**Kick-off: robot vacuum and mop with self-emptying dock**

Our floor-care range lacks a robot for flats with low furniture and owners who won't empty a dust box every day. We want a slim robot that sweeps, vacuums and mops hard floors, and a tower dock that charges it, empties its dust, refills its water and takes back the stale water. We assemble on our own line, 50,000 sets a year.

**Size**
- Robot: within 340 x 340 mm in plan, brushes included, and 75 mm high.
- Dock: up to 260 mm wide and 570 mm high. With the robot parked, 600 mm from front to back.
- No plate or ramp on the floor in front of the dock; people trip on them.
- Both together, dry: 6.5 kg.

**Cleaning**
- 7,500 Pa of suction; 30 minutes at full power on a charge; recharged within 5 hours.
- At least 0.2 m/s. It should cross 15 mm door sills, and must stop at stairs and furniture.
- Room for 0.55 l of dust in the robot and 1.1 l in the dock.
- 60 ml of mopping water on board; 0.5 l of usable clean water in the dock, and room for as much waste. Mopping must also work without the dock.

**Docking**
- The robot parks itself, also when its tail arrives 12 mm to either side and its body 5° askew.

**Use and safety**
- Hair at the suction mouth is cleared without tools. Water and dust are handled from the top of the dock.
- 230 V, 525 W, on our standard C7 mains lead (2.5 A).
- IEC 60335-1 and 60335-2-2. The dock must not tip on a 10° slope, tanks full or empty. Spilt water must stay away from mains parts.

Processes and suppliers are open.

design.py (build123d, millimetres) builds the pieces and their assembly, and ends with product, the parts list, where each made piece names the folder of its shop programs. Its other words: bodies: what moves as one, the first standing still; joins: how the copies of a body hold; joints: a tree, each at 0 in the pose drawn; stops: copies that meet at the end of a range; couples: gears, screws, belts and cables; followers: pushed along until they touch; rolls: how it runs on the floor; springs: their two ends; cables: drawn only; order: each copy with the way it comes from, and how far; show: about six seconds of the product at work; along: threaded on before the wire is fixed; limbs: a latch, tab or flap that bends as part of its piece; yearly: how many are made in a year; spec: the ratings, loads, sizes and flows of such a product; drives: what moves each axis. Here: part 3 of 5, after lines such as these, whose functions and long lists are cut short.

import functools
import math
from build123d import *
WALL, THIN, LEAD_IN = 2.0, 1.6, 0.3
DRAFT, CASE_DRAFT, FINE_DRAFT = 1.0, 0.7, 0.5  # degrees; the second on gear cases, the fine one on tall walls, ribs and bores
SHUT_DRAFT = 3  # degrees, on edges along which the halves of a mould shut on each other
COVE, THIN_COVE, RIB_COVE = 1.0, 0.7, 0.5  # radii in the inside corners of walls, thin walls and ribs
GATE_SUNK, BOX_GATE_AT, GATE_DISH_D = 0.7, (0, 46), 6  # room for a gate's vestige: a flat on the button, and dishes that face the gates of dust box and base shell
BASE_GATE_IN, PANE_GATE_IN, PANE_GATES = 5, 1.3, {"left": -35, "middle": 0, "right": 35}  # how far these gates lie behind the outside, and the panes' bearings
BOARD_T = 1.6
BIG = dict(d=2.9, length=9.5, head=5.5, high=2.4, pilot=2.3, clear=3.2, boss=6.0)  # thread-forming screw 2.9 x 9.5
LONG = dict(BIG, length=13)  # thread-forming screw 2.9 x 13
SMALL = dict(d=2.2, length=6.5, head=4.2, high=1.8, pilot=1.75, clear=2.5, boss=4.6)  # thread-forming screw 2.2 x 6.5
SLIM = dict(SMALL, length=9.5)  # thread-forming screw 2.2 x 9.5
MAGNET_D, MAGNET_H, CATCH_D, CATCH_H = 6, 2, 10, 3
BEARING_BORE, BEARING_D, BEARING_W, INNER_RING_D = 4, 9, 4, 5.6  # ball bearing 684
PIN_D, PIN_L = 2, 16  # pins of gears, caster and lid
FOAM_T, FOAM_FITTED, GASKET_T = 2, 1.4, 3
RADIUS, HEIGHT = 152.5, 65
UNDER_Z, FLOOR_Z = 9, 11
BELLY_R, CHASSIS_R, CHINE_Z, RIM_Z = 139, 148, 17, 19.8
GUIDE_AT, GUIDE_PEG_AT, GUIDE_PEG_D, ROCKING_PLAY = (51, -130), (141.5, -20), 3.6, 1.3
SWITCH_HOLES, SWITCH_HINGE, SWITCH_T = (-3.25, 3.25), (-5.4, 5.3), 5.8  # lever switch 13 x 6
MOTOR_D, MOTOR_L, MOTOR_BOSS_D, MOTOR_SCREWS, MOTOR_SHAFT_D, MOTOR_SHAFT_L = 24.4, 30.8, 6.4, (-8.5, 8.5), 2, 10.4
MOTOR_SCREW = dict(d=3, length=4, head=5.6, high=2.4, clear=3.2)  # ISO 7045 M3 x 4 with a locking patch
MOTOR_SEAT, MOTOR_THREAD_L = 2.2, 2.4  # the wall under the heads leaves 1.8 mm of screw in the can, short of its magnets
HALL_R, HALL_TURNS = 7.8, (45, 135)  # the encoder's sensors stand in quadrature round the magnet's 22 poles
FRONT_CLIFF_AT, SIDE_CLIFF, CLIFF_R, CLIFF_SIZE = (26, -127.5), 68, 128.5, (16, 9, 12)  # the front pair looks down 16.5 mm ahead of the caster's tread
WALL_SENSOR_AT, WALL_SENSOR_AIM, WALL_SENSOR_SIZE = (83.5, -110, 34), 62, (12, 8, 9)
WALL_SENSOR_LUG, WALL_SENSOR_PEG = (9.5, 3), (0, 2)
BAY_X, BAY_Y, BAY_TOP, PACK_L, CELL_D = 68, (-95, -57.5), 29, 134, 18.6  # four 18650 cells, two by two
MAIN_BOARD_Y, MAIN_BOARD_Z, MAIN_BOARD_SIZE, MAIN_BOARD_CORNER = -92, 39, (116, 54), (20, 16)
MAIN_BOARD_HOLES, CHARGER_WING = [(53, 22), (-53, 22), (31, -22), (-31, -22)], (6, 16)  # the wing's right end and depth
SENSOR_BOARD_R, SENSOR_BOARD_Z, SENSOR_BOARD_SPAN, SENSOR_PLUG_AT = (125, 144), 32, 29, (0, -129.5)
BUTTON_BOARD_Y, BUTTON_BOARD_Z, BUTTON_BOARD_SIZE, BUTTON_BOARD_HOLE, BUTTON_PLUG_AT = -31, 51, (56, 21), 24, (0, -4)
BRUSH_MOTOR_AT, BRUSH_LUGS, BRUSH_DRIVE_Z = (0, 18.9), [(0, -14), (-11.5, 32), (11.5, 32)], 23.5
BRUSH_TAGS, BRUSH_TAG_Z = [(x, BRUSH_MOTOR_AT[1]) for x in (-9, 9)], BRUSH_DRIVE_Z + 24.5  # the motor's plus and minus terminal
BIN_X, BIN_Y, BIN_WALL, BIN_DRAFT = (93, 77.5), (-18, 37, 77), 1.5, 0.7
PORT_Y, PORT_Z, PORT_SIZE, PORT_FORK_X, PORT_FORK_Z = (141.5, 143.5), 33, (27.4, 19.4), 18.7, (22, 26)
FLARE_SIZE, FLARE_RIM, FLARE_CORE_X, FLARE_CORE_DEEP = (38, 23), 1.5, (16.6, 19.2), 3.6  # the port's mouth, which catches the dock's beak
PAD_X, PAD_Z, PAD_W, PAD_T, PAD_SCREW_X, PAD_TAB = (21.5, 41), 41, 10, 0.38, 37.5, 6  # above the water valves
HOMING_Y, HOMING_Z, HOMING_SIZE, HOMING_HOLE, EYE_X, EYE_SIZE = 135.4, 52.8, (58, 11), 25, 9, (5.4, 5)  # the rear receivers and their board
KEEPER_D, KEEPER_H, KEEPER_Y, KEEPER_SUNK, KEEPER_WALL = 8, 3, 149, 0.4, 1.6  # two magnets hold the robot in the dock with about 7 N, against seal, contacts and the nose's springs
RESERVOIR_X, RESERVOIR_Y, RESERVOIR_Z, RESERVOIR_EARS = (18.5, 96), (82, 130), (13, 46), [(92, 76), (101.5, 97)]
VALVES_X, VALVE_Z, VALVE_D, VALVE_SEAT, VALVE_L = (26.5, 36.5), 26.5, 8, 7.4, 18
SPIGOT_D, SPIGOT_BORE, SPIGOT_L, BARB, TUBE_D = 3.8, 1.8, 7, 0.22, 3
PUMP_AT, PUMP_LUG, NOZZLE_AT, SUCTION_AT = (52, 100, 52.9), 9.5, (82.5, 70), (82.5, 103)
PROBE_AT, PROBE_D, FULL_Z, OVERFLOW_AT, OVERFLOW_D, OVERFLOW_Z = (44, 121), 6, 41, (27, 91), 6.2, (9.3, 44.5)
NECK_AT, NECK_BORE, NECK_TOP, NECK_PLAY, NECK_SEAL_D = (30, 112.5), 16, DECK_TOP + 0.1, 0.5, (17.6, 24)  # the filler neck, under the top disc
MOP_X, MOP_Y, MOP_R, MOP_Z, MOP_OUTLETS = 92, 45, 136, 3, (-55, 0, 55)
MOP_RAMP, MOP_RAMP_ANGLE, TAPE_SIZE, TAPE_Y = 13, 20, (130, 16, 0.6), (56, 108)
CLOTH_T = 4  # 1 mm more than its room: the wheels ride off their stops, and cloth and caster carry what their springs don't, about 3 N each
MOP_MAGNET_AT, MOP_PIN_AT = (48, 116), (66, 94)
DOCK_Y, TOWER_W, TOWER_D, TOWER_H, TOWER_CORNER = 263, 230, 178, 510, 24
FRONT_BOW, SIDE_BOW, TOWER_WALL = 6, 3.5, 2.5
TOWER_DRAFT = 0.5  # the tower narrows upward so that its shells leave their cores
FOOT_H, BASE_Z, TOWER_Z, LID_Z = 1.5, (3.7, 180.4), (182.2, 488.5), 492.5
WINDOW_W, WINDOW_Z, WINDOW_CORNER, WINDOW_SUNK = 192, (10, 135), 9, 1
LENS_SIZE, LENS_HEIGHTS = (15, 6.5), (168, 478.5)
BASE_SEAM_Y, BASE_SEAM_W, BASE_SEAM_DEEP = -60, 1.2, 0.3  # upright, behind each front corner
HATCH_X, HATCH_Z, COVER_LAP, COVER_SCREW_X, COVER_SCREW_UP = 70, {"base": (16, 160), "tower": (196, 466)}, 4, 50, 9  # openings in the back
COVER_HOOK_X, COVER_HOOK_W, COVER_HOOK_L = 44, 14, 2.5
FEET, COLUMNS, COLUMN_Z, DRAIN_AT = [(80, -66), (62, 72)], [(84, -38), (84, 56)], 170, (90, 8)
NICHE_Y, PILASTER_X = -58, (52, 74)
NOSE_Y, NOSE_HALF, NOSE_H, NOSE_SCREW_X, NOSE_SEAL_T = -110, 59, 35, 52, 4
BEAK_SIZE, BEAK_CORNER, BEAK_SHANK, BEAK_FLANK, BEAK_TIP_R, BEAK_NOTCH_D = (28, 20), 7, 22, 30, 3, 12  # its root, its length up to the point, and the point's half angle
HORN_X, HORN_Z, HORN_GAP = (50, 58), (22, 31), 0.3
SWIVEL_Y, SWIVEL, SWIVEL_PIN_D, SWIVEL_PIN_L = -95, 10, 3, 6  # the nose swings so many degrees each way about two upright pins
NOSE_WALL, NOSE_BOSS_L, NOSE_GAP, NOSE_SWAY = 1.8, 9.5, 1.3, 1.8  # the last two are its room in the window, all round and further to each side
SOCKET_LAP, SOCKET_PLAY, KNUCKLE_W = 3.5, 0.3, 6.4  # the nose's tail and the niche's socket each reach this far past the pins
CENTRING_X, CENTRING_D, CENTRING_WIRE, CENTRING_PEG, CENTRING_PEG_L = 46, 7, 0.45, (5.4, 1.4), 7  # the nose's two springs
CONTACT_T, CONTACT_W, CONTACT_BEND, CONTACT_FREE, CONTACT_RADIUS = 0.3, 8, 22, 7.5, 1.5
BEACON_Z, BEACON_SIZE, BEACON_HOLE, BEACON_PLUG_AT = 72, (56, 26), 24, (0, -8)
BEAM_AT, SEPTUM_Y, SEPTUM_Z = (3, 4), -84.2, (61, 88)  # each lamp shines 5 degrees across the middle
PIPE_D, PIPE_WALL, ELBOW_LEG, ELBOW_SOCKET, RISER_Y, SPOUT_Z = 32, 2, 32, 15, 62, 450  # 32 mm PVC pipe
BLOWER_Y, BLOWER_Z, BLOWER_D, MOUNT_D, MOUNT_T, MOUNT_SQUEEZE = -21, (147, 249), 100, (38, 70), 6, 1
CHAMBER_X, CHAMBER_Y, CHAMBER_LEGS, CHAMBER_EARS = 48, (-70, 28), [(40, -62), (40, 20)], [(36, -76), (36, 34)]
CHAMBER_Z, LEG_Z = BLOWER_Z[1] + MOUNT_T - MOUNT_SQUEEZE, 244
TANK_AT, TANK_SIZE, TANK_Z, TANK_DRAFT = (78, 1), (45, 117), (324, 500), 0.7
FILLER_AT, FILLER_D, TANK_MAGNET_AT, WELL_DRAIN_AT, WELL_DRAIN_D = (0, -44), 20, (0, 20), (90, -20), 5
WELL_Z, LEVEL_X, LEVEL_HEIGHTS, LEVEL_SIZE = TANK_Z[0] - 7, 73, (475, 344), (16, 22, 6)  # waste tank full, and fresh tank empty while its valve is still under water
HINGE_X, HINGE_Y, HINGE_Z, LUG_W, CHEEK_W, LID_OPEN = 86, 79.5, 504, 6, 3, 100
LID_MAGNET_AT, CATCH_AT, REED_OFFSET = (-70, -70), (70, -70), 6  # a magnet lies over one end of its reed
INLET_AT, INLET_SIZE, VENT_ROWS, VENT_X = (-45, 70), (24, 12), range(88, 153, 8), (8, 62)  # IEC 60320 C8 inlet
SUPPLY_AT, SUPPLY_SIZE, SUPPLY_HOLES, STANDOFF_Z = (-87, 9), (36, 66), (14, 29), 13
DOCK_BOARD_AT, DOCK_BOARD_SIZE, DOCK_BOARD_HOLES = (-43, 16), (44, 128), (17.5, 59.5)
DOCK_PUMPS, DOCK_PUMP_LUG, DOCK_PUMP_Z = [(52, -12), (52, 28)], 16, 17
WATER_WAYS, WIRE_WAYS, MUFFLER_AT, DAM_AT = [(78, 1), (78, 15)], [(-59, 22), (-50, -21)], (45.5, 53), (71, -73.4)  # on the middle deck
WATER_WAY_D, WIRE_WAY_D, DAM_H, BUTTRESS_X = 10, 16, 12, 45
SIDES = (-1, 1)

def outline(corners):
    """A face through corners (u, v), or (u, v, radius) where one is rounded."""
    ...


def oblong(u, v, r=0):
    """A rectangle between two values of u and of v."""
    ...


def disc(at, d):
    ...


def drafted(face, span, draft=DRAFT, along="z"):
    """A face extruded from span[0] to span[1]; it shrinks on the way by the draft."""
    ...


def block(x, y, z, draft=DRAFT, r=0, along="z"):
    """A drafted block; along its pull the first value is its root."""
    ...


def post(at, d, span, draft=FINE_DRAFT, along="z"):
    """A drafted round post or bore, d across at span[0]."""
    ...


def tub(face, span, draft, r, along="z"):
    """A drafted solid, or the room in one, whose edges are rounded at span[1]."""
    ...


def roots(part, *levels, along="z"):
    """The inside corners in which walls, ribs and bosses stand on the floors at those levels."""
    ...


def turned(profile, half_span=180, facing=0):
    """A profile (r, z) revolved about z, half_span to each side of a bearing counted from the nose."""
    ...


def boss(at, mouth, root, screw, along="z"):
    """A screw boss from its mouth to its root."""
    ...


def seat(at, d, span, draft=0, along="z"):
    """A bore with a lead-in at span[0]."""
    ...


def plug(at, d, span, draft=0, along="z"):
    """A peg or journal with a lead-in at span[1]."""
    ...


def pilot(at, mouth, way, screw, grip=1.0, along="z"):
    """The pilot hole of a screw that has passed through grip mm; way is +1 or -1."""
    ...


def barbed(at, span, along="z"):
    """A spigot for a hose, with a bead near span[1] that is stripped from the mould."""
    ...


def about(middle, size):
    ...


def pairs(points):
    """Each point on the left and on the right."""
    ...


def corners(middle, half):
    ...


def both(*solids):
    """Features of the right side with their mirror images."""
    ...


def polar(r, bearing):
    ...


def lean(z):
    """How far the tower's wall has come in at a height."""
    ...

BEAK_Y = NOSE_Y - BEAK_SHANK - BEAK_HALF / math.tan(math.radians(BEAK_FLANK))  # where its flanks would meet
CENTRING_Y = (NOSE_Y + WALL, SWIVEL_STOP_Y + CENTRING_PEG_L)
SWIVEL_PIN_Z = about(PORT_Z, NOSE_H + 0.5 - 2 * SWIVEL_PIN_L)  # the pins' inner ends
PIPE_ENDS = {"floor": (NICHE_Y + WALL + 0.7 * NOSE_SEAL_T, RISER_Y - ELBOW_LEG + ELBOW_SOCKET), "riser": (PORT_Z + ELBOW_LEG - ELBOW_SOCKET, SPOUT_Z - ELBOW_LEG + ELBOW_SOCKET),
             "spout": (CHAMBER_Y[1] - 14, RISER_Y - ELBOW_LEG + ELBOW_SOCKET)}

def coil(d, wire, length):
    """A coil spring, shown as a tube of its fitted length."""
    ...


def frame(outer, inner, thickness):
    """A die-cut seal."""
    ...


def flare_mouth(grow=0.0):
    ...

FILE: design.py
def make_charging_pad():
    """Its solder tab is bent down at x = 0."""
    length = PAD_X[1] - PAD_X[0]
    with BuildPart() as pad:
        with BuildSketch(Plane.XZ):
            add(outline([(0, PAD_T, 0.5 + PAD_T), (0, -PAD_TAB), (PAD_T, -PAD_TAB), (PAD_T, 0, 0.5), (length, 0), (length, PAD_T)]))
        extrude(amount=PAD_W / 2, both=True)
        with Locations((PAD_SCREW_X - PAD_X[0], 0)):
            Hole(SMALL["clear"] / 2, 2)
    return pad.part


def reservoir_plan(inset=0.0):
    (left, right), (front, back) = RESERVOIR_X, RESERVOIR_Y
    with BuildSketch() as plan:
        add(oblong((left + inset, right - inset), (front + inset, back - inset)))
        Circle(BELLY_R - 1.5 - inset, mode=Mode.INTERSECT)
        fillet(plan.vertices(), 3.5 - inset)
    return plan.face()


def make_reservoir():
    """An open standpipe vents it, and leads any water above its mouth down through the chassis onto the mop."""
    low, high = RESERVOIR_Z
    with BuildPart() as tank:
        add(tub(reservoir_plan(), (high, low), DRAFT, THIN_COVE + THIN))
        add([tub(reservoir_plan(THIN), (high, low + THIN), DRAFT, THIN_COVE), *[post((x, VALVE_Z), VALVE_SEAT, about(RESERVOIR_Y[1], 6), 0, "y") for x in VALVES_X]], mode=Mode.SUBTRACT)
        add([post(OVERFLOW_AT, OVERFLOW_D + 0.4, (low + THIN, OVERFLOW_Z[1])), plug(OVERFLOW_AT, OVERFLOW_D, (low, OVERFLOW_Z[0]), FINE_DRAFT)])
        add(post(OVERFLOW_AT, 3.8, OVERFLOW_Z[::-1]), mode=Mode.SUBTRACT)
    return tank.part


def make_reservoir_lid():
    """Its neck rises through the deck, so that the reservoir is filled from a jug with the top disc off."""
    low, top = RESERVOIR_Z[1], RESERVOIR_Z[1] + THIN
    lugs = [(PUMP_AT[0], PUMP_AT[1] + side * PUMP_LUG) for side in SIDES]
    with BuildPart() as lid:
        with BuildSketch(Plane.XY.offset(low)):
            add(reservoir_plan())
            for at in RESERVOIR_EARS:
                SlotArc(Edge.make_line(at, (RESERVOIR_X[1] - 8, RESERVOIR_Y[0] + 10)), 7.5)
        extrude(amount=THIN)
        add([drafted(reservoir_plan(THIN + 0.1), (low, low - 1.5)), *[boss(at, PUMP_AT[2], top, SMALL) for at in lugs],
             plug(NECK_AT, NECK_BORE + 2 * THIN, (top, NECK_TOP), FINE_DRAFT)])
        fillet(roots(lid.part, top).filter_by(lambda edge: edge.length > 2 * NECK_BORE), RIB_COVE)
        add([drafted(reservoir_plan(THIN + 1.3), (low - 1.5, low), 0), *[post(at, BIG["clear"], (low, top), 0) for at in RESERVOIR_EARS],
             *[pilot(at, PUMP_AT[2], -1, SMALL, THIN) for at in lugs], post(SUCTION_AT, 3.9, (low, top), 0), seat(PROBE_AT, PROBE_D + 0.1, (top, low)),
             post(NECK_AT, NECK_BORE, (NECK_TOP, low), -FINE_DRAFT)], mode=Mode.SUBTRACT)
    return lid.part


def make_neck_seal():
    """Closed-cell foam under the deck, which hugs the filler neck and keeps spills out of the robot."""
    return frame(disc((0, 0), NECK_SEAL_D[1]), disc((0, 0), NECK_SEAL_D[0]), FOAM_T)


def mop_plan(inset=0.0, front=MOP_Y):
    with BuildSketch() as plan:
        add(oblong(about(0, 2 * (MOP_X - inset)), (front + inset, 200)))
        Circle(MOP_R - inset, mode=Mode.INTERSECT)
        fillet(plan.vertices(), 8 - inset)
    return plan.face()


def over_ramp(z):
    """All that lies above a floor at that height, which rises ahead of the cloth."""
    foot, run = MOP_Y + 1, 2 * MOP_RAMP
    return drafted(outline([(foot - run, z + run * math.tan(math.radians(MOP_RAMP_ANGLE))), (foot, z), (200, z), (200, 30), (foot - run, 30)]), (-100, 100), 0, "x")


def make_mop_plate():
    """Its front is a ramp for sills; without the cloth it is the tail's skid. A gutter spreads the water to three outlets, so small that it backs up and feeds them all."""
    floor, gutter = MOP_Z + THIN, (MOP_OUTLETS[0] - 5, NOZZLE_AT[0] + 4.5)
    with BuildPart() as plate:
        add(drafted(mop_plan(1, MOP_Y - MOP_RAMP), (UNDER_Z, MOP_Z)) & over_ramp(MOP_Z))
        add(drafted(mop_plan(2.5, MOP_Y - MOP_RAMP + 1.5), (UNDER_Z, floor)) & over_ramp(floor), mode=Mode.SUBTRACT)
        add([block(gutter, about(NOZZLE_AT[1], 9), (floor, UNDER_Z - 0.2), r=4), *[post(at, MAGNET_D + 3, (floor, UNDER_Z - 0.05)) for at in pairs([MOP_MAGNET_AT])],
             *[plug(at, 4, (floor, FLOOR_Z - 0.2), FINE_DRAFT) for at in pairs([MOP_PIN_AT])]])
        add([block((gutter[0] + 1.3, gutter[1] - 1.3), about(NOZZLE_AT[1], 6.4), (UNDER_Z, floor), r=2.7),
             *[post((x, NOZZLE_AT[1]), 1.1, (MOP_Z, floor), 0) for x in MOP_OUTLETS], post(OVERFLOW_AT, 4, (MOP_Z, floor), 0),
             *[seat(at, MAGNET_D + 0.1, (UNDER_Z - 0.05, UNDER_Z - 0.05 - MAGNET_H)) for at in pairs([MOP_MAGNET_AT])]], mode=Mode.SUBTRACT)
        fillet(roots(plate.part, floor), THIN_COVE)
    return plate.part


def make_mop_cloth():
    with BuildPart() as cloth:
        extrude(mop_plan(), CLOTH_T)
    return cloth.part


# ---- Circuit boards

def bare_board(plan, holes, screw):
    with BuildPart() as board:
        extrude(plan, BOARD_T)
        with Locations(*holes):
            Hole(screw["clear"] / 2, 5)
    return board.part


def make_main_board():
    (x, y), (cut_x, cut_y) = (size / 2 for size in MAIN_BOARD_SIZE), MAIN_BOARD_CORNER
    wing_x, back = CHARGER_WING[0], y + CHARGER_WING[1]
    plan = outline([(x - cut_x, -y), (x, cut_y - y), (x, y, 2), (wing_x, y, 1.5), (wing_x, back, 2), (-x, back, 2), (-x, cut_y - y), (cut_x - x, -y)])
    return bare_board(plan, MAIN_BOARD_HOLES, BIG)


def make_sensor_board():
    inner, outer = SENSOR_BOARD_R
    with BuildSketch() as plan:
        Circle(outer)
        Circle(inner, mode=Mode.SUBTRACT)
        Polygon((0, 0), polar(200, -SENSOR_BOARD_SPAN), polar(200, SENSOR_BOARD_SPAN), align=None, mode=Mode.INTERSECT)
    return bare_board(plan.face(), pairs([GUIDE_AT]), SMALL)


def make_button_board():
    return bare_board(oblong(*(about(0, size) for size in BUTTON_BOARD_SIZE), 2), pairs([(BUTTON_BOARD_HOLE, 0)]), SMALL)


def make_homing_board():
    return bare_board(oblong(*(about(0, size) for size in HOMING_SIZE), 1.5), pairs([(HOMING_HOLE, 0)]), SMALL)


def make_beacon_board():
    return bare_board(oblong(*(about(0, size) for size in BEACON_SIZE), 2), pairs([(BEACON_HOLE, 0)]), SMALL)


def make_dock_board():
    return bare_board(oblong(*(about(0, size) for size in DOCK_BOARD_SIZE), 2), corners((0, 0), DOCK_BOARD_HOLES), BIG)


# ---- Dock: shells

def tower_plan(z, inset=0.0):
    """The tower's outline at a height: bowed in front and at the sides, flat behind."""
    x, y, less = TOWER_W / 2, TOWER_D / 2, inset + lean(z)
    front_r, side_r = ((half ** 2 + bow ** 2) / (2 * bow) for half, bow in ((x - SIDE_BOW, FRONT_BOW), (y - FRONT_BOW / 2, SIDE_BOW)))
    with BuildSketch() as plan:
        add(oblong(about(0, 2 * TOWER_W), (-TOWER_D, y - less)))
        for centre, r in [((0, front_r - y), front_r), *[((side * (x - side_r), FRONT_BOW / 2), side_r) for side in SIDES]]:
            with Locations(Location(centre, 90)):
                Circle(r - less, mode=Mode.INTERSECT)
        fillet(plan.vertices(), TOWER_CORNER - less)
    return plan.face()


def tower(span, inset=0.0):
    """A length of the tower's skin, or of what lies inset mm inside it."""
    return drafted(tower_plan(span[0], inset), span, TOWER_DRAFT)


def tower_rib(z, tip, inset):
    """A low rib that follows the tower's outline and locates a shell."""
    return drafted(tower_plan(z, inset), (z, tip), 3) - drafted(tower_plan(z, inset + 1.8), (z, tip), -DRAFT)


def rib_relief(z, way, inset):
    """A chamfer on a shell's inner edge, which clears the root of the rib that locates it; way is +1 or -1, into the shell."""
    return drafted(tower_plan(z, inset - THIN_COVE), (z, z + way * COVE), 40)


def window_opening(grow=0.0, back=-70):
    return block(about(0, WINDOW_W + 2 * grow), (-100, back), (WINDOW_Z[0] - grow, WINDOW_Z[1] + grow), 0, WINDOW_CORNER + grow, "y")


def lens_plan(z, grow=0.0):
    return oblong(about(0, LENS_SIZE[0] + 2 * grow), about(z, LENS_SIZE[1] + 2 * grow), 1.5 + grow)


def cover_screws(name):
    """Where the two screws of a rear cover stand, as x and z."""
    return pairs([(COVER_SCREW_X, HATCH_Z[name][1] + COVER_SCREW_UP)])


def rear_openings(name):
    """The opening through which hoses and leads are connected, and the pilot holes of its cover's screws."""
    wall = TOWER_D / 2 - lean(HATCH_Z[name][1] + COVER_SCREW_UP)
    return [block((-HATCH_X, HATCH_X), (TOWER_D / 2 - 8, TOWER_D / 2 + 1), HATCH_Z[name], 0, 4, "y"),
            *[pilot(at, wall + 0.03, -1, BIG, WALL, "y") for at in cover_screws(name)]]


def cover_bosses(name, top):
    """They hang inside the back wall from the shell's top."""
    wall = TOWER_D / 2 - lean(top)
    return [block(about(x, BIG["boss"] + 0.6), (wall - 8.8, wall - 1), (top, z - 3), FINE_DRAFT, 1) for x, z in cover_screws(name)]


def cover_boss_cores(name, top):
    wall = TOWER_D / 2 - lean(top)
    return [block(about(x, 3.6), (wall - 7.3, wall - TOWER_WALL - 0.1), (top, z + 3), FINE_DRAFT, 0.5) for x, z in cover_screws(name)]


def base_seam():
    """A fine V that runs up the right side."""
    x = (tower_plan(BASE_Z[0]) & oblong((0, TOWER_W), about(BASE_SEAM_Y, 0.01))).bounding_box().max.X
    vee = outline([(x - BASE_SEAM_DEEP, BASE_SEAM_Y), (x + BASE_SEAM_DEEP, BASE_SEAM_Y - BASE_SEAM_W), (x + BASE_SEAM_DEEP, BASE_SEAM_Y + BASE_SEAM_W)])
    high = BASE_Z[1] - BASE_Z[0]
    return Solid.extrude(Pos(0, 0, BASE_Z[0]) * vee, (-lean(high), 0, high))


def base_gate():
    """On the base shell's top flange, in front."""
    return 0, BASE_GATE_IN + lean(BASE_Z[1]) - TOWER_D / 2, BASE_Z[1]


def make_base_shell():
    low, high = BASE_Z
    with BuildPart() as shell:
        add(tower(BASE_Z))
        add([tub(tower_plan(low, TOWER_WALL), (low, high - TOWER_WALL), TOWER_DRAFT, COVE), drafted(tower_plan(high, 9), (high - TOWER_WALL, high), 0),
             rib_relief(low, 1, TOWER_WALL), rib_relief(high, -1, 9)], mode=Mode.SUBTRACT)
        add(cover_bosses("base", high - TOWER_WALL))
        add([window_opening(), drafted(lens_plan(LENS_HEIGHTS[0], 0.05), (-100, -80), 0, "y"), *rear_openings("base"), *cover_boss_cores("base", high),
             *both(base_seam())], mode=Mode.SUBTRACT)
    return shell.part


def make_tower_shell():
    with BuildPart() as shell:
        add(tower(TOWER_Z))
        add([tower(TOWER_Z, TOWER_WALL), rib_relief(TOWER_Z[0], 1, TOWER_WALL)], mode=Mode.SUBTRACT)
        add(cover_bosses("tower", TOWER_Z[1]))
        add([drafted(lens_plan(LENS_HEIGHTS[1], 0.05), (-100, -75), 0, "y"), *rear_openings("tower"), *cover_boss_cores("tower", TOWER_Z[1])], mode=Mode.SUBTRACT)
    return shell.part


def hook_windows(name):
    """The slots through which the mould forms a cover's hooks."""
    sill = HATCH_Z[name][0] + 0.1
    return both(block(about(COVER_HOOK_X, COVER_HOOK_W), (sill - COVER_HOOK_L, sill), (-TOWER_WALL - 0.15, WALL), -FINE_DRAFT))


def rear_cover(name):
    """Two hooks stand on the opening's sill and two ribs lie between its sides. Its underside is the tower's back, and its y runs up."""
    (low, high), behind = HATCH_Z[name], -TOWER_WALL - 0.15
    sill = low + 0.1
    with BuildPart() as cover:
        add(block(about(0, 2 * (HATCH_X + COVER_LAP)), (low - COVER_LAP - 2, high + COVER_SCREW_UP + 5), (0, WALL), r=5))
        add(both(block((HATCH_X - 1.5, HATCH_X - 0.2), (low + 5, high - 5 - COVER_HOOK_L), (0, -4)),
                 block(about(COVER_HOOK_X, COVER_HOOK_W), (sill, sill + 1.5), (0, behind), 0),
                 block(about(COVER_HOOK_X, COVER_HOOK_W), (sill - COVER_HOOK_L, sill + 1.5), (behind, behind - 1.5))))
        add([*hook_windows(name), *[post(at, BIG["clear"], (0, WALL), 0) for at in cover_screws(name)]], mode=Mode.SUBTRACT)
    return cover.part


def make_tower_cover():
    return rear_cover("tower")


def make_base_cover():
    """It carries the mains inlet and the exhaust slots, each under an eave that sheds drips."""
    inlet_x, (wide, high) = -INLET_AT[0], INLET_SIZE
    slots = [((side * VENT_X[0], side * VENT_X[1]), z) for z in VENT_ROWS for side in SIDES]
    with BuildPart() as cover:
        add(rear_cover("base"))
        add([*[block((-VENT_X[1] - 2, VENT_X[1] + 2), about(z + 2.9, 1.3), (WALL, WALL + 3.5)) for z in VENT_ROWS],
             block(about(inlet_x, wide + 14), about(INLET_AT[1] + high / 2 + 4.5, 1.5), (WALL, WALL + 7))])
        add([block(about(inlet_x, wide + 0.2), about(INLET_AT[1], high + 0.2), (0, WALL), 0, 2), *[block(x, about(z, 3.5), (0, WALL), 0, 1.5) for x, z in slots]], mode=Mode.SUBTRACT)
    return cover.part


def hinge_hole(d):
    """For the right hinge's pin, which goes in from the side."""
    return post((HINGE_Y, HINGE_Z), d, (HINGE_X - PIN_L / 2 - 1, 200), 0, "x")


def lid_notch():
    """The notch in the lid's skirt that swings past the right lug."""
    return block(about(HINGE_X, LUG_W + 0.6), (HINGE_Y + 5, 100), (TOWER_H - TOWER_WALL, LID_Z), -SHUT_DRAFT)


def make_dock_lid():
    """Its hinges lie inside: two cheeks round each lug, and a notch in the skirt that swings past it."""
    ceiling, seal, cheek_x = TOWER_H - TOWER_WALL, TOWER_Z[1] + 4.2 + GASKET_T - 1.15, about(HINGE_X, LUG_W + CHEEK_W + 0.4)
    magnets = [(LID_MAGNET_AT, MAGNET_D, MAGNET_H), (CATCH_AT, CATCH_D, CATCH_H)]
    cheek = outline([(HINGE_Y - 8, ceiling), (HINGE_Y - 3.4, HINGE_Z - 3.6, 2), (HINGE_Y + 3.8, HINGE_Z - 3.6), (HINGE_Y + 3.8, ceiling)])
    with BuildPart() as lid:
        add(tower((LID_Z, TOWER_H)))
        fillet(lid.faces().sort_by(Axis.Z)[-1].edges(), 1.2)
        add(tub(tower_plan(LID_Z, TOWER_WALL), (LID_Z, ceiling), TOWER_DRAFT, COVE), mode=Mode.SUBTRACT)
        add([drafted(chamber_plan(-0.9), (ceiling, seal), FINE_DRAFT) - drafted(chamber_plan(0.9), (ceiling, seal), -FINE_DRAFT),  # presses the gasket
             *[block(about(0, 2 * CHAMBER_X), about(y, 1.5), (ceiling, ceiling - 9)) for y in (-45, -21, 3)],
             *[post(at, d + 3, (ceiling, LID_Z + 0.5)) for at, d, _ in magnets],
             *both(*[drafted(cheek, about(x, 2 * CHEEK_W), 0, "x") & block(about(x, CHEEK_W), (60, 100), (ceiling, LID_Z), FINE_DRAFT) for x in cheek_x])])
        fillet(roots(lid.part, ceiling).filter_by_position(Axis.Y, -TOWER_D, CHAMBER_Y[1] + 2), THIN_COVE)  # ribs and bosses
        add([*[seat(at, d + 0.1, (LID_Z + 0.5, LID_Z + 0.5 + high)) for at, d, high in magnets], *[post(at, d - 1, (LID_Z, ceiling)) for at, d, _ in magnets],
             *both(block(about(HINGE_X, LUG_W + 0.4), (HINGE_Y, 100), (ceiling, LID_Z), -FINE_DRAFT), lid_notch(), hinge_hole(PIN_D + 0.2))], mode=Mode.SUBTRACT)
    return lid.part


def nose_plan(grow=0.0, sway=0.0):
    """An oblong with a crown in the middle for the magnet; sway widens it to each side."""
    (low, high), crown, half = about(PORT_Z, NOSE_H + 2 * grow), KEEPER_D / 2 + KEEPER_WALL + 0.6 + grow, NOSE_HALF + grow + sway
    right = [(half, low, 6 + grow), (half, high, 6 + grow), (crown + 1 + sway, high, 2 - grow), (crown + 1 + sway, HOMING_Z + crown, 4 + grow)]
    return outline(right + [(-x, z, r) for x, z, r in reversed(right)])


def make_window():
    """A smoked pane, sunk a little, with a flange that lies behind the shell's wall; a rim on the flange locates the niche."""
    with BuildPart() as window:
        add([(tower(BASE_Z, WINDOW_SUNK) - tower(BASE_Z, TOWER_WALL + 1.2)) & window_opening(-0.15),
             (tower(BASE_Z, TOWER_WALL) - tower(BASE_Z, TOWER_WALL + 1.2)) & window_opening(2.5),
             (tower(BASE_Z, TOWER_WALL + 1.2) - tower(BASE_Z, TOWER_WALL + 2.8)) & (window_opening(2.5) - window_opening(1))])
        add(drafted(nose_plan(NOSE_GAP, NOSE_SWAY), (-100, -70), 0, "y"), mode=Mode.SUBTRACT)
    return window.part

def make_indicator_lens():
    """Its origin is on the shell's outside and its z points in; the socket takes a 3 mm lamp."""
    with BuildPart() as lens:
        add([drafted(lens_plan(0), (TOWER_WALL + 0.05, 0), DRAFT), drafted(lens_plan(0, 1.5), (TOWER_WALL + 0.05, TOWER_WALL + 1.4), 0),
             post((0, 0), 5.6, (TOWER_WALL + 1.4, 6))])
        add([seat((0, 0), 3.05, (6, 1.4)), *both(block((3.9, 6.2), about(0, 4), (TOWER_WALL + 1.4, 1.4), 2))], mode=Mode.SUBTRACT)
    return lens.part


# ---- Dock: the niche behind the window, and the nose

def beak_plan(grow=0.0):
    return oblong(about(0, BEAK_SIZE[0] + 2 * grow), about(PORT_Z, BEAK_SIZE[1] + 2 * grow), BEAK_CORNER + grow)


def swivel_holes(d):
    """For the nose's lower and upper pin."""
    return [post((0, SWIVEL_Y), d, (z, z + side * 200), 0) for side, z in zip(SIDES, SWIVEL_PIN_Z)]


def centring_pegs(root, way):
    """A cross of two ribs in one end of each of the nose's springs; way is +1 or -1. The tips of a spring's two pegs meet and end the swing."""
    ribs = [block(about(CENTRING_X, wide), (root, root + way * CENTRING_PEG_L), about(PORT_Z, high), FINE_DRAFT, along="y") for wide, high in (CENTRING_PEG, CENTRING_PEG[::-1])]
    return both(Solid.fuse(*ribs))


def make_beacon_niche():
    """Its socket leads the dust to the floor pipe, and carries the nose on two knuckles."""
    def tray(grow, back, r):
        return tub(oblong(about(0, WINDOW_W + 2 * grow), (WINDOW_Z[0] - grow, WINDOW_Z[1] + grow), WINDOW_CORNER + grow), (-95, back), DRAFT, r, "y")

    def pilasters(grow, front):
        return both(block((PILASTER_X[0] - grow, PILASTER_X[1] + grow), (NICHE_Y + WALL, front), (PORT_Z + 22 - grow, WINDOW_Z[1] - 8 + grow), 8, 5 + grow, "y"))

    spring_posts, board_screws, mouth = pairs([(CENTRING_X, PORT_Z)]), pairs([(BEACON_HOLE, BEACON_Z)]), SWIVEL_Y - SOCKET_LAP
    with BuildPart() as niche:
        add(tray(1, NICHE_Y + WALL, COVE + WALL) & tower(BASE_Z, TOWER_WALL + 1.2))
        add(tray(1 - WALL, NICHE_Y, COVE), mode=Mode.SUBTRACT)
        add([*pilasters(0, NICHE_Y - 14), *[post(at, 8.4, (NICHE_Y, CENTRING_Y[1]), along="y") for at in spring_posts], *centring_pegs(CENTRING_Y[1], -1),
             drafted(beak_plan(SOCKET_PLAY + WALL), (mouth, NICHE_Y), -FINE_DRAFT, "y"),
             block(about(0, KNUCKLE_W), (mouth, NICHE_Y), about(PORT_Z, NOSE_H - 2 * NOSE_WALL), -DRAFT, COVE, "y"),
             *[boss(at, NICHE_Y - 6, NICHE_Y, SMALL, "y") for at in board_screws]])
        add(pilasters(-WALL, NICHE_Y - 14 + WALL), mode=Mode.SUBTRACT)
        fillet(roots(niche.part, NICHE_Y, NICHE_Y - 14 + WALL, along="y"), COVE)
        add([drafted(beak_plan(SOCKET_PLAY), (SWIVEL_Y, NICHE_Y + WALL), FINE_DRAFT, "y"), drafted(beak_plan(SOCKET_PLAY), (SWIVEL_Y, mouth), -SWIVEL, "y"),
             *swivel_holes(SWIVEL_PIN_D - 0.04), *[post(at, 4.6, (NICHE_Y + WALL, CENTRING_Y[1] + WALL), along="y") for at in spring_posts],
             *[pilot(at, NICHE_Y + WALL, -1, SMALL, BOARD_T, "y") for at in board_screws],
             *both(block((19.5, 40), (NICHE_Y, NICHE_Y + WALL), (VALVE_Z - 4, PAD_Z + 3), 0, 3, "y")),  # for tubes and leads
             block(about(0, 38), (NICHE_Y, NICHE_Y + WALL), about(BEACON_Z + 0.6, 20.4), 0, 1.5, "y")], mode=Mode.SUBTRACT)  # the beacon board is screwed on behind this
        add(block(about(0, THIN), (NICHE_Y, SEPTUM_Y), SEPTUM_Z, FINE_DRAFT, along="y"))  # parts the left beam from the right
    return niche.part


def beak_bore():
    return drafted(beak_plan(-THIN), (NOSE_Y, BEAK_Y), SHUT_DRAFT, "y")


def beak():
    """A tube that enters the robot's port; seen from above, its end is cut to a blunt point. A round notch in each side leaves no feather edge."""
    half = (NOSE_Y - BEAK_Y) * math.tan(math.radians(BEAK_FLANK))
    point = drafted(outline([(0, BEAK_Y, BEAK_TIP_R), (half, NOSE_Y), (-half, NOSE_Y)]), about(PORT_Z, NOSE_H), 0)
    notches = post((NOSE_Y - BEAK_SHANK - BEAK_NOTCH_D / 2 - 0.8, PORT_Z), BEAK_NOTCH_D, about(0, BEAK_SIZE[0]), 0, "x")
    return (drafted(beak_plan(), (NOSE_Y, BEAK_Y), SHUT_DRAFT, "y") & point) - notches


def horn(inset=0.0, root=NOSE_Y):
    """The right one of two horns, whose ends follow the robot's skirt."""
    (x0, x1), (z0, z1) = HORN_X, HORN_Z
    return block((x0 + inset, x1 - inset), (root, BEAK_Y), (z0 + inset, z1 - inset), FINE_DRAFT, 2.5 - inset, "y") - post((0, -DOCK_Y), 2 * (RADIUS + HORN_GAP + inset), (0, HEIGHT), 0)


def make_dock_nose():
    """Its beak steers the robot's tail, and its horns meet the skirt and swing it square to the robot, so that no tyre has to slide.
    Its tail rocks in the niche's socket, two spigots open the robot's water valves, and the magnet's boss is the stop."""
    inner, back, tail_end, spigot_end = NOSE_Y + WALL, WINDOW_SUNK + 5 - TOWER_D / 2, SWIVEL_Y + SOCKET_LAP, PORT_Y[1] - DOCK_Y - 5
    screws, roof, (_, _, knee, _) = pairs([(NOSE_SCREW_X, PAD_Z)]), PORT_Z + NOSE_H / 2, contact_path()
    keeper, stop = (0, HOMING_Z), KEEPER_Y - DOCK_Y
    with BuildPart() as nose:
        add(drafted(nose_plan(), (NOSE_Y, back), -DRAFT, "y"))
        add([block(about(0, 2 * (NOSE_HALF - NOSE_WALL)), (inner, back), about(PORT_Z, NOSE_H - 2 * NOSE_WALL), -DRAFT, 6 - NOSE_WALL, "y"),
             block(about(0, KEEPER_D + 2 * WALL), (inner, back), (roof + 0.7, HOMING_Z + KEEPER_D / 2), -DRAFT, 4 - NOSE_WALL, "y")], mode=Mode.SUBTRACT)
        add([beak(), drafted(beak_plan(), (SWIVEL_Y, inner), -FINE_DRAFT, "y"), drafted(beak_plan(), (SWIVEL_Y, tail_end), SWIVEL, "y"), *both(horn()),
             *[plug((x, VALVE_Z), SPIGOT_D, (NOSE_Y, spigot_end), FINE_DRAFT, "y") for x in VALVES_X],
             post(keeper, KEEPER_D + 2 * KEEPER_WALL, (NOSE_Y, stop), DRAFT, "y"), *[boss(at, inner + NOSE_BOSS_L, inner, BIG, "y") for at in screws],
             *[barbed((x, VALVE_Z), (inner, inner + SPIGOT_L), "y") for x in VALVES_X], *[post((x, VALVE_Z), 7, (NOSE_Y, NOSE_Y - 7.5), 5, "y") for x in VALVES_X],
             *[post(at, 2.6, (NOSE_Y, NOSE_Y - knee[1] + 2), along="y") for at in pairs([(NOSE_SCREW_X - knee[0], PAD_Z)])]])  # the last save the contacts from being flattened
        fillet(roots(nose.part, inner, NOSE_Y, along="y"), THIN_COVE)
        add(centring_pegs(inner, 1))
        add([beak_bore(), drafted(beak_plan(-NOSE_WALL), (NOSE_Y, tail_end), -FINE_DRAFT, "y"), *both(horn(THIN, inner)), *swivel_holes(SWIVEL_PIN_D + 0.2),
             *[post((x, VALVE_Z), SPIGOT_BORE, (inner + SPIGOT_L, spigot_end), along="y") for x in VALVES_X],
             seat(keeper, KEEPER_D + 0.1, (stop, stop + KEEPER_SUNK + KEEPER_H), FINE_DRAFT, "y"),
             *[pilot(at, NOSE_Y, 1, BIG, CONTACT_T, "y") for at in screws],
             *[post(at, 3, (NOSE_Y, inner), 0, "y") for at in pairs([(NOSE_SCREW_X - 8, PAD_Z)])]], mode=Mode.SUBTRACT)
    return nose.part


def make_nose_spring():
    return coil(CENTRING_D, CENTRING_WIRE, CENTRING_Y[1] - CENTRING_Y[0])


def make_port_seal():
    """One lies round the beak, and one on the socket's mouth hugs the nose's tail."""
    return frame(flare_mouth(FLARE_RIM + 0.5), beak_plan(-0.7), NOSE_SEAL_T)


def make_pipe_seal():
    return frame(disc((0, 0), PIPE_D + 4), disc((0, 0), PIPE_D - 2 * PIPE_WALL), NOSE_SEAL_T)


def contact_path():
    """The corners of a contact's underside, from its foot past the screw at x = 0 to its tip."""
    reach = NOSE_Y + DOCK_Y - PORT_Y[1] - PAD_T
    slope = math.radians(CONTACT_BEND)
    rise = reach - CONTACT_T + CONTACT_RADIUS * (1 / math.cos(slope) - 1)
    knee = 5 + rise / math.tan(slope)
    return [(-4.5, 0), (5, 0), (knee, rise), (knee + 4 * math.cos(slope), rise - 4 * math.sin(slope))]


def make_charging_contact():
    foot, heel, knee, tip = contact_path()
    slope, t, r = math.radians(CONTACT_BEND), CONTACT_T, CONTACT_RADIUS
    with BuildPart() as contact:
        with BuildSketch(Plane.XZ):
            add(outline([foot, (*heel, r + t), (*knee, r), tip, (tip[0] + t * math.sin(slope), tip[1] + t * math.cos(slope)),
                         (knee[0], knee[1] + t / math.cos(slope), r + t), (heel[0] - t * math.tan(slope / 2), t, r), (foot[0], t)]))
        extrude(amount=CONTACT_W / 2, both=True)
        Hole(BIG["clear"] / 2, 2)
    return contact.part


# ---- Dock: floor, decks and bag chamber

def dock_pump_lugs():
    return [(x, y + side * DOCK_PUMP_LUG) for x, y in DOCK_PUMPS for side in SIDES]


def make_dock_floor():
    """It carries all the electrics; its screws are reached up the hollow columns."""
    top = BASE_Z[0]
    standoffs = [*[(at, STANDOFF_Z) for at in corners(SUPPLY_AT, SUPPLY_HOLES) + corners(DOCK_BOARD_AT, DOCK_BOARD_HOLES)], *[(at, DOCK_PUMP_Z) for at in dock_pump_lugs()]]
    with BuildPart() as floor:
        add(drafted(tower_plan(top, 0.7), (FOOT_H, top), 0))
        add([tower_rib(top, top + 2.8, TOWER_WALL + 0.15), *[post(at, 22, (top, COLUMN_Z)) for at in pairs(COLUMNS)],
             *[post(at, 9.6, (COLUMN_Z, COLUMN_Z + 1.5)) for at in pairs(COLUMNS)], *[boss(at, z, top, BIG) for at, z in standoffs],
             *[block((-17, 19), about(y, WALL), (top, PORT_Z - 6), FINE_DRAFT) for y in (-34, 18)],
             block(about(19, WALL), (NICHE_Y + WALL + 1.2, TOWER_D / 2 - 3.5), (top, top + 10)),  # keeps drips from the mains side
             block((-60, 60), about(NICHE_Y + WALL + 1.2, WALL), (top, WINDOW_Z[0] + 4)),
             *both(block(about(BUTTRESS_X, 2.4), (NICHE_Y + WALL + 0.05, NICHE_Y + 9.4), (top, PAD_Z), FINE_DRAFT))])  # the last take the robot's push off the window
        fillet(roots(floor.part, top), THIN_COVE)
        add([*[tub(disc(at, 18), (FOOT_H, COLUMN_Z - WALL), FINE_DRAFT, COVE) for at in pairs(COLUMNS)], *[post(at, BIG["clear"], (COLUMN_Z - WALL, COLUMN_Z), 0) for at in pairs(COLUMNS)],
             *[post(at, BIG["boss"] + 0.3, (COLUMN_Z, COLUMN_Z + 1.5), -15) for at in pairs(COLUMNS)], post(DRAIN_AT, 4, (FOOT_H, top), 0),
             *[pilot(at, z, -1, BIG, BOARD_T) for at, z in standoffs], post((0, PORT_Z), PIPE_D + 0.06, (-40, 25), 0, "y")], mode=Mode.SUBTRACT)
    return floor.part


def make_middle_deck():
    """Its edge is the dark seam between the shells; the blower stands in its well, and a dam leads drips round it to the pumps' side."""
    low, high, well = BASE_Z[1], TOWER_Z[0], BLOWER_Z[0] - MOUNT_T + MOUNT_SQUEEZE
    middle, bore = (0, BLOWER_Y), MOUNT_D[1] + 0.4
    with BuildPart() as deck:
        add(drafted(tower_plan(high, 0.6), (low, high), 0))
        add([tower_rib(high, high + 5, TOWER_WALL + 0.15), tower_rib(low, low - 5, 9.15), post(middle, bore + 2 * WALL, (well - WALL, low), -DRAFT),
             *[post(at, 12.6, (high, LEG_Z + 1.5)) for at in pairs(CHAMBER_LEGS)], *[boss(at, COLUMN_Z, low, BIG) for at in pairs(COLUMNS)],
             *both(block(about(DAM_AT[0], 1.4), (DAM_AT[1] - 0.7, TOWER_D / 2 - 5.2), (high, high + DAM_H), FINE_DRAFT)),
             block((-DAM_AT[0], DAM_AT[0]), about(DAM_AT[1], 1.4), (high, high + DAM_H), FINE_DRAFT)])
        add(post(middle, bore, (well, high), -DRAFT), mode=Mode.SUBTRACT)
        fillet(roots(deck.part, well, low, high), COVE)
        fillet(deck.faces().sort_by(Axis.Z)[0].edges(), COVE + WALL)
        add([post(middle, MOUNT_D[0] + 2, (well - WALL, well), 0), post((0, RISER_Y), PIPE_D + 0.6, (low, high), 0),
             block(about(0, PIPE_D - 4), (RISER_Y, TOWER_D / 2), (low, low - 6), -DRAFT), post(base_gate(), GATE_DISH_D, (low, low + GATE_SUNK), 30),
             *[post(at, 8.8, (low, LEG_Z - WALL)) for at in pairs(CHAMBER_LEGS)], *[post(at, BIG["clear"], (LEG_Z - WALL, LEG_Z), 0) for at in pairs(CHAMBER_LEGS)],
             *[post(at, BIG["boss"] + 0.3, (LEG_Z, LEG_Z + 1.5), -15) for at in pairs(CHAMBER_LEGS)],
             *[pilot(at, COLUMN_Z, 1, BIG, WALL) for at in pairs(COLUMNS)],
             *[post(at, d, (low, high), 0) for ways, d in ((WATER_WAYS, WATER_WAY_D), (WIRE_WAYS, WIRE_WAY_D)) for at in ways],
             *[block(about(side * x, 5), (36, 70), (low, high), 0, r=2) for x in (28, 37, 46, 55, 64) for side in SIDES]], mode=Mode.SUBTRACT)  # the blower's air goes down to the base
    return deck.part


def make_muffler():
    with BuildPart() as foam:
        with BuildSketch():
            RectangleRounded(48, 42, 3)
        extrude(amount=10)
    return foam.part


def make_blower_mount():
    return frame(disc((0, 0), MOUNT_D[1]), disc((0, 0), MOUNT_D[0]), MOUNT_T)


def chamber_plan(inset=0.0):
    return oblong(about(0, 2 * (CHAMBER_X - inset)), (CHAMBER_Y[0] + inset, CHAMBER_Y[1] - inset), 10 - inset)


def make_bag_chamber():
    top, middle = TOWER_Z[1], (0, BLOWER_Y)
    with BuildPart() as chamber:
        add([drafted(chamber_plan(), (top, CHAMBER_Z), FINE_DRAFT), *[boss(at, LEG_Z, CHAMBER_Z, BIG) for at in pairs(CHAMBER_LEGS)],
             Pos(*middle) * turned([(MOUNT_D[1] / 2 + 0.3, CHAMBER_Z), (MOUNT_D[1] / 2 + 2, CHAMBER_Z), (MOUNT_D[1] / 2 + 1.9, CHAMBER_Z - 3), (MOUNT_D[1] / 2 + 0.5, CHAMBER_Z - 3)]),
             *[block(about(x, 8), about(y - math.copysign(2, y), 12), (top, top - 2.5), 0, r=3.5) for x, y in pairs(CHAMBER_EARS)],
             *[boss(at, top - 10, top - 1, BIG) for at in pairs(CHAMBER_EARS)]])
        fillet(roots(chamber.part, CHAMBER_Z).filter_by(lambda edge: edge.length > MOUNT_D[1]), RIB_COVE)  # the ring round the blower's mount
        add([tub(chamber_plan(WALL + 0.2), (top, CHAMBER_Z + WALL), FINE_DRAFT, COVE), post((0, SPOUT_Z), PIPE_D + 0.1, about(CHAMBER_Y[1], 8), 0, "y"),
             *[block(about(x, 4.5), about(BLOWER_Y, 34 - abs(x)), (CHAMBER_Z, CHAMBER_Z + WALL), 0, r=2) for x in (-13, -6.5, 0, 6.5, 13)],
             *[pilot(at, LEG_Z, 1, BIG, WALL) for at in pairs(CHAMBER_LEGS)], *[pilot(at, top, -1, BIG, WALL) for at in pairs(CHAMBER_EARS)]], mode=Mode.SUBTRACT)
    return chamber.part


def make_motor_filter():
    with BuildPart() as foam:
        extrude(chamber_plan(4.4), 8)
    return foam.part


def tank_plan(grow=0.0, at=(0, 0)):
    return oblong(about(at[0], TANK_SIZE[0] + 2 * grow), about(at[1], TANK_SIZE[1] + 2 * grow), 9 + grow)


def make_top_deck():
    """Its border is the dark band under the lid; the tanks stand in its two wells. A dam keeps spills from the back, and the wells drain them into the middle deck's gutter."""
    low, high, floor, top = TOWER_Z[1], TOWER_Z[1] + WALL, WELL_Z, HINGE_Z + 2.9
    heel = Vector(0, TOWER_D / 2 - lean(TOWER_H - TOWER_WALL) - HINGE_Y, TOWER_H - TOWER_WALL - HINGE_Z).rotate(Axis.X, -LID_OPEN)  # where the open lid leans on the lug
    lug = outline([(HINGE_Y - 7.5, high), (HINGE_Y + heel.Y + 0.07, high), (HINGE_Y + heel.Y - 0.07, top, 2.4), (HINGE_Y - 5, top, 2)])
    dam = (HINGE_Y - 9.2, HINGE_Y - 7.4)
    gusset = outline([(TANK_AT[1] + TANK_SIZE[1] / 2 + 1.4, low), (HINGE_Y + 1, low), (HINGE_Y + 1, low - 3), (TANK_AT[1] + TANK_SIZE[1] / 2 + 1.4, low - 16)])
    with BuildPart() as deck:
        add(drafted(tower_plan(low, 1.3), (low, LID_Z), DRAFT))
        add([drafted(tower_plan(low, 3.3), (LID_Z, high), DRAFT), block(about(0, TOWER_W), (HINGE_Y - 7.5, 100), (high, LID_Z), -DRAFT)], mode=Mode.SUBTRACT)
        add([tower_rib(low, low - 2.4, TOWER_WALL + 0.15) & block((-25, 25), (-100, 100), (0, low), 0), drafted(chamber_plan(-2.8), (high, low + 4.2)),
             post(CATCH_AT, CATCH_D + 3, (high, LID_Z + 0.4)), block(about(0, TOWER_W), dam, (high, LID_Z)) & tower((low, LID_Z), 2.3), block((-101, 101), dam, (high, LID_Z + 1)),
             *both(tub(tank_plan(2.4, TANK_AT), (low, floor - WALL), TANK_DRAFT, COVE + WALL))])
        fillet(roots(deck.part, high).filter_by(lambda edge: edge.length > TOWER_D + 20), RIB_COVE)  # the dam
        fillet(roots(deck.part, high).filter_by(lambda edge: edge.center().Y < dam[0] - 1), RIB_COVE)
        fillet(roots(deck.part, low).filter_by(lambda edge: abs(edge.center().X) > CHAMBER_X or abs(edge.center().Y) < TOWER_D / 2 - lean(low) - 4), COVE)  # the wells, and the inside of the locating ribs
        add(both(drafted(lug, about(HINGE_X, 2 * LUG_W), 0, "x") & block(about(HINGE_X, LUG_W), (60, 100), (high, TOWER_H), FINE_DRAFT),
                 *[drafted(gusset, about(x, 4), 0, "x") & block(about(x, THIN), (50, 100), (low, low - 20), FINE_DRAFT) for x in about(HINGE_X, LUG_W - THIN)]))
        add([drafted(chamber_plan(WALL + 0.2), (low, LID_Z + 1), 0), seat(CATCH_AT, CATCH_D + 0.1, (LID_Z + 0.4, LID_Z + 0.4 - CATCH_H)),
             *both(tub(tank_plan(0.4, TANK_AT), (high, floor), TANK_DRAFT, COVE), hinge_hole(PIN_D - 0.04),
                   block(about(HINGE_X, 2.2), (HINGE_Y - 4.4, HINGE_Y + 0.6), (low, HINGE_Z - 3.5), FINE_DRAFT)),
             *[post(at, BIG["clear"], (low, high), 0) for at in pairs(CHAMBER_EARS)]], mode=Mode.SUBTRACT)
        add(both(post(TANK_AT, SPIGOT_D, (floor, floor + SPIGOT_L)), barbed(TANK_AT, (floor - WALL, floor - WALL - SPIGOT_L)),
                 post(WELL_DRAIN_AT, WELL_DRAIN_D + 3, (floor - WALL, floor - 8)),
                 *[block(about(TANK_AT[0], 30), about(TANK_AT[1] + side * 38, THIN), (floor, TANK_Z[0])) for side in SIDES]))
        fillet(roots(deck.part, floor), RIB_COVE)
        add(both(post(TANK_AT, SPIGOT_BORE, (floor - WALL - SPIGOT_L, floor + SPIGOT_L)), post(WELL_DRAIN_AT, WELL_DRAIN_D, (floor, floor - 8))), mode=Mode.SUBTRACT)
    return deck.part


def make_lid_gasket():
    return frame(chamber_plan(-2.8), chamber_plan(WALL + 0.2), GASKET_T)


def make_water_tank():
    """The magnet is pressed into its socket past a bead, which is stripped from the mould."""
    low, high = TANK_Z
    r, rim = MAGNET_D / 2 - 0.04, low - MAGNET_H - 1.2
    socket = [(0, low), (r, low), (r, low - MAGNET_H), (r - 0.15, low - MAGNET_H - 0.4), (r + 0.2, rim), (0, rim)]
    with BuildPart() as tank:
        add([drafted(tank_plan(), (high, low), TANK_DRAFT), post((0, 0), VALVE_D + 3.4, (low, low - 5)), post(TANK_MAGNET_AT, MAGNET_D + 3, (low, rim))])
        add([drafted(tank_plan(-BIN_WALL), (high, low + BIN_WALL), TANK_DRAFT), seat((0, 0), VALVE_SEAT, (low - 5, low + BIN_WALL)),
             Pos(TANK_MAGNET_AT) * turned(socket)], mode=Mode.SUBTRACT)
    return tank.part


def make_tank_cap():
    """Welded onto the tank; a bar between two dishes is its grip, and it has a filler and an air hole."""
    low = TANK_Z[1]
    with BuildPart() as cap:
        add([drafted(tank_plan(0.6), (low, low + THIN), 0), drafted(tank_plan(-BIN_WALL - 0.1), (low, low - 6), TANK_DRAFT)])
        add(drafted(tank_plan(-2 * BIN_WALL), (low - 6, low)), mode=Mode.SUBTRACT)
        add([block(about(0, 30), about(side * 18, 28), (low, low - 12), 5, r=7) for side in SIDES])
        add([*[block(about(0, 27.2), about(side * 18, 25.2), (low + THIN, low - 10.5), 5, r=5.6) for side in SIDES],
             post(FILLER_AT, FILLER_D, (low, low + THIN), 0), post((0, 45), 1.2, (low, low + THIN), 0)], mode=Mode.SUBTRACT)
    return cap.part


def pipe(name):
    start, end = PIPE_ENDS[name]
    with BuildPart() as tube:
        with BuildSketch():
            Circle(PIPE_D / 2)
            Circle(PIPE_D / 2 - PIPE_WALL, mode=Mode.SUBTRACT)
        extrude(amount=end - start)
    return tube.part


def make_floor_pipe():
    return pipe("floor")


def make_riser_pipe():
    return pipe("riser")


def make_spout_pipe():
    return pipe("spout")


# ---- Bought parts, drawn simply to their sizes

def pan_screw(d, length, head, high, point=0.0, **_):
    tip = [(0, -length), (0.1 * d, -length), (d / 2, point - length)] if point else [(0, -length), (d / 2 - 0.2, -length), (d / 2, 0.2 - length)]
    with BuildPart() as screw:
        add(turned([*tip, (d / 2, 0), (head / 2, 0), (head / 2, 0.58 * high), (head / 3, high), (0, high)]))
        with Locations((0, 0, high)):
            for turn in (0, 90):
                Box(head / 2, d / 5, high, rotation=(0, 0, turn), mode=Mode.SUBTRACT)
    return screw.part


def make_big_screw():
    return pan_screw(**BIG, point=0.8 * BIG["d"])


def make_long_screw():
    return pan_screw(**LONG, point=0.8 * LONG["d"])


def make_small_screw():
    return pan_screw(**SMALL, point=0.8 * SMALL["d"])


def make_slim_screw():
    return pan_screw(**SLIM, point=0.8 * SLIM["d"])


def make_machine_screw():
    return pan_screw(**MOTOR_SCREW)


def dowel(d, length):
    with BuildPart() as pin:
        Cylinder(d / 2, length, align=(Align.CENTER, Align.CENTER, Align.MIN))
        chamfer(pin.edges().filter_by(GeomType.CIRCLE), d / 10)
    return pin.part


def make_pin():
    return dowel(PIN_D, PIN_L)


def make_nose_pin():
    return dowel(SWIVEL_PIN_D, SWIVEL_PIN_L)


def disc_magnet(d, high):
    with BuildPart() as magnet:
        Cylinder(d / 2, high, align=(Align.CENTER, Align.CENTER, Align.MIN))
    return magnet.part


def make_magnet():
    return disc_magnet(MAGNET_D, MAGNET_H)


def make_catch_magnet():
    return disc_magnet(CATCH_D, CATCH_H)


def make_keeper_magnet():
    return disc_magnet(KEEPER_D, KEEPER_H)


def make_inner_ring():
    return coil(INNER_RING_D, (INNER_RING_D - BEARING_BORE) / 2, BEARING_W)


def make_outer_ring():
    r, shield = BEARING_D / 2, INNER_RING_D / 2 + 0.05
    with BuildPart() as ring:
        add(turned([(r - 0.8, 0), (r, 0), (r, BEARING_W), (r - 0.8, BEARING_W), (r - 0.8, BEARING_W - 0.3), (shield, BEARING_W - 0.3), (shield, 0.3), (r - 0.8, 0.3)]))
    return ring.part


def make_foot():
    with BuildPart() as foot:
        add(post((0, 0), 12, (0, -FOOT_H), 25))
    return foot.part


def make_motor():
    """A 370-size can with its face on z = 0."""
    r = MOTOR_D / 2
    with BuildPart() as motor:
        add(turned([(1.03, -MOTOR_L), (r - 0.4, -MOTOR_L), (r - 0.4, 3 - MOTOR_L), (r, 3 - MOTOR_L), (r, 0, 0.8), (MOTOR_BOSS_D / 2, 0), (MOTOR_BOSS_D / 2, 1.4), (1.03, 1.4)]))
        add([block(about(x, 0.4), about(0, 2), (-MOTOR_L, -MOTOR_L - 1.5), 0) for x in (-9, 9)])  # terminals
        add([post((0, v), MOTOR_SCREW["d"], (0, -MOTOR_THREAD_L), 0) for v in MOTOR_SCREWS], mode=Mode.SUBTRACT)
    return motor.part


def make_motor_shaft():
    with BuildPart() as shaft:
        add(post((0, 0), MOTOR_SHAFT_D, (-MOTOR_L - 5.2, MOTOR_SHAFT_L), 0))
    return shaft.part


def make_encoder_board():
    with BuildPart() as board:
        add([post((0, 0), 22, (-MOTOR_L - 1.5, -MOTOR_L - 2.5), 0), *[Rot(0, 0, turn) * block(about(0, 4), about(HALL_R, 1.6), (-MOTOR_L - 2.5, -MOTOR_L - 5.4), 0) for turn in HALL_TURNS],
             block((7.2, 10), about(0, 8), (-MOTOR_L - 2.5, -MOTOR_L - 5.4), 0)])  # two Hall sensors and the socket
        Hole(2.5, 60)
    return board.part


def make_encoder_magnet():
    with BuildPart() as magnet:
        add(post((0, 0), 13, (-MOTOR_L - 3, -MOTOR_L - 5.2), 0))
        Hole(MOTOR_SHAFT_D / 2 - 0.02, 60)
    return magnet.part


def make_switch_case():
    """Subminiature lever switch 13 x 6, lying on z = 0 with its lever at +y."""
    with BuildPart() as case:
        add([block(about(0, 12.8), (-1.5, 5), (0, SWITCH_T), 0, r=0.4), *[block(about(x, 0.5), (-5, -1.5), about(SWITCH_T / 2, 1.2), 0) for x in (-5.08, 0, 5.08)]])
        add([*[post((x, 0), 2, (0, SWITCH_T), 0) for x in SWITCH_HOLES], post(SWITCH_HINGE, 1.3, about(SWITCH_T / 2, 3.4), 0)], mode=Mode.SUBTRACT)
    return case.part


def make_switch_lever():
    with BuildPart() as lever:
        with Locations(Location((*SWITCH_HINGE, SWITCH_T / 2), (0, 0, 12.5))):
            Cylinder(0.6, 3.2)
            Box(10.8, 0.3, 3.2, align=(Align.MIN, Align.CENTER, Align.CENTER))
    return lever.part


def make_tact_switch():
    with BuildPart() as switch:
        add(block(about(0, 6), about(0, 6), (0, 3.5), 0))
        add(post((0, 0), 3.6, (0.7, 3.5), 0), mode=Mode.SUBTRACT)
    return switch.part


def make_tact_plunger():
    with BuildPart() as plunger:
        add(post((0, 0), 3.5, (2, 5), 0))
    return plunger.part

def make_cliff_sensor():
    """An infrared emitter and receiver with a divider between them; two barbed legs snap under the chassis floor."""
    wide, deep, high = CLIFF_SIZE
    side, catch = wide / 2 - 0.1, UNDER_Z - FLOOR_Z - 0.05
    leg = outline([(0, high), (side, high), (side, catch), (side + 0.6, catch), (side, catch - 1.3), (side - 0.8, catch - 1.3), (side - 0.8, high - 1.5), (0, high - 1.5)])
    with BuildPart() as sensor:
        add([block(about(0, wide - 3.6), about(0, deep - 0.1), (0, high), 0), block(about(0, 8), about(0, 4), (high, high + 3), 0), *both(drafted(leg, (-2, 2), 0, "y"))])
        add([post((x, 0), 4.6, (0, 4), 0) for x in (-3, 3)], mode=Mode.SUBTRACT)
    return sensor.part


def make_wall_sensor():
    """An infrared emitter and receiver in two cells that open toward -y, with a lug on each side."""
    (wide, deep, high), (lug_x, lug_y) = WALL_SENSOR_SIZE, WALL_SENSOR_LUG
    with BuildPart() as sensor:
        add([block(about(0, wide), about(0, deep), (0, high), 0, r=0.6), block(about(0, 2 * lug_x + 5), about(lug_y, 5), (0, THIN), 0, r=2.4)])
        add([*[post((x, high / 2 + 0.5), 4.6, (-deep / 2, 0), 0, "y") for x in (-2.9, 2.9)], post(WALL_SENSOR_PEG, 2, (0, 2.5), 0),
             *[post(at, SMALL["clear"], (0, THIN), 0) for at in pairs([WALL_SENSOR_LUG])]], mode=Mode.SUBTRACT)
    return sensor.part


def make_battery():
    with BuildPart() as pack:
        with BuildSketch(Plane.YZ):
            with Locations((0, CELL_D / 2)):
                SlotOverall(2 * CELL_D - 0.6, CELL_D)
        extrude(amount=PACK_L / 2, both=True)
    return pack.part


def make_brush_drive():
    """A flat gearbox with the motor standing on it and the output pointing down."""
    low = BRUSH_DRIVE_Z
    with BuildPart() as drive:
        with BuildSketch(Plane.XY.offset(low)):
            Circle(10.5)
            with Locations(BRUSH_MOTOR_AT):
                Circle(13.5)
            add(oblong(about(0, 20), (0, BRUSH_MOTOR_AT[1])))
        extrude(amount=10)
        with BuildSketch(Plane.XY.offset(low)):
            for lug in BRUSH_LUGS:
                SlotArc(Edge.make_line(lug, (0, 4)), 6.4)
        extrude(amount=WALL)
        add([post(BRUSH_MOTOR_AT, MOTOR_D, (low + 10, low + 23), 0), post(BRUSH_MOTOR_AT, 6.4, (low + 23, low + 24.5), 0), post((0, 0), 10, (low, UNDER_Z), 0)])
        add([block(about(x, 0.4), about(y, 2), (low + 23, BRUSH_TAG_Z), 0) for x, y in BRUSH_TAGS])  # terminals
        add([*[post(lug, SMALL["clear"], (low, low + WALL), 0) for lug in BRUSH_LUGS], post((0, 0), 7.3, (UNDER_Z, low + 5), 0), post((0, 0), 12.2, (low + 3, low + 7.2), 0)], mode=Mode.SUBTRACT)
    return drive.part
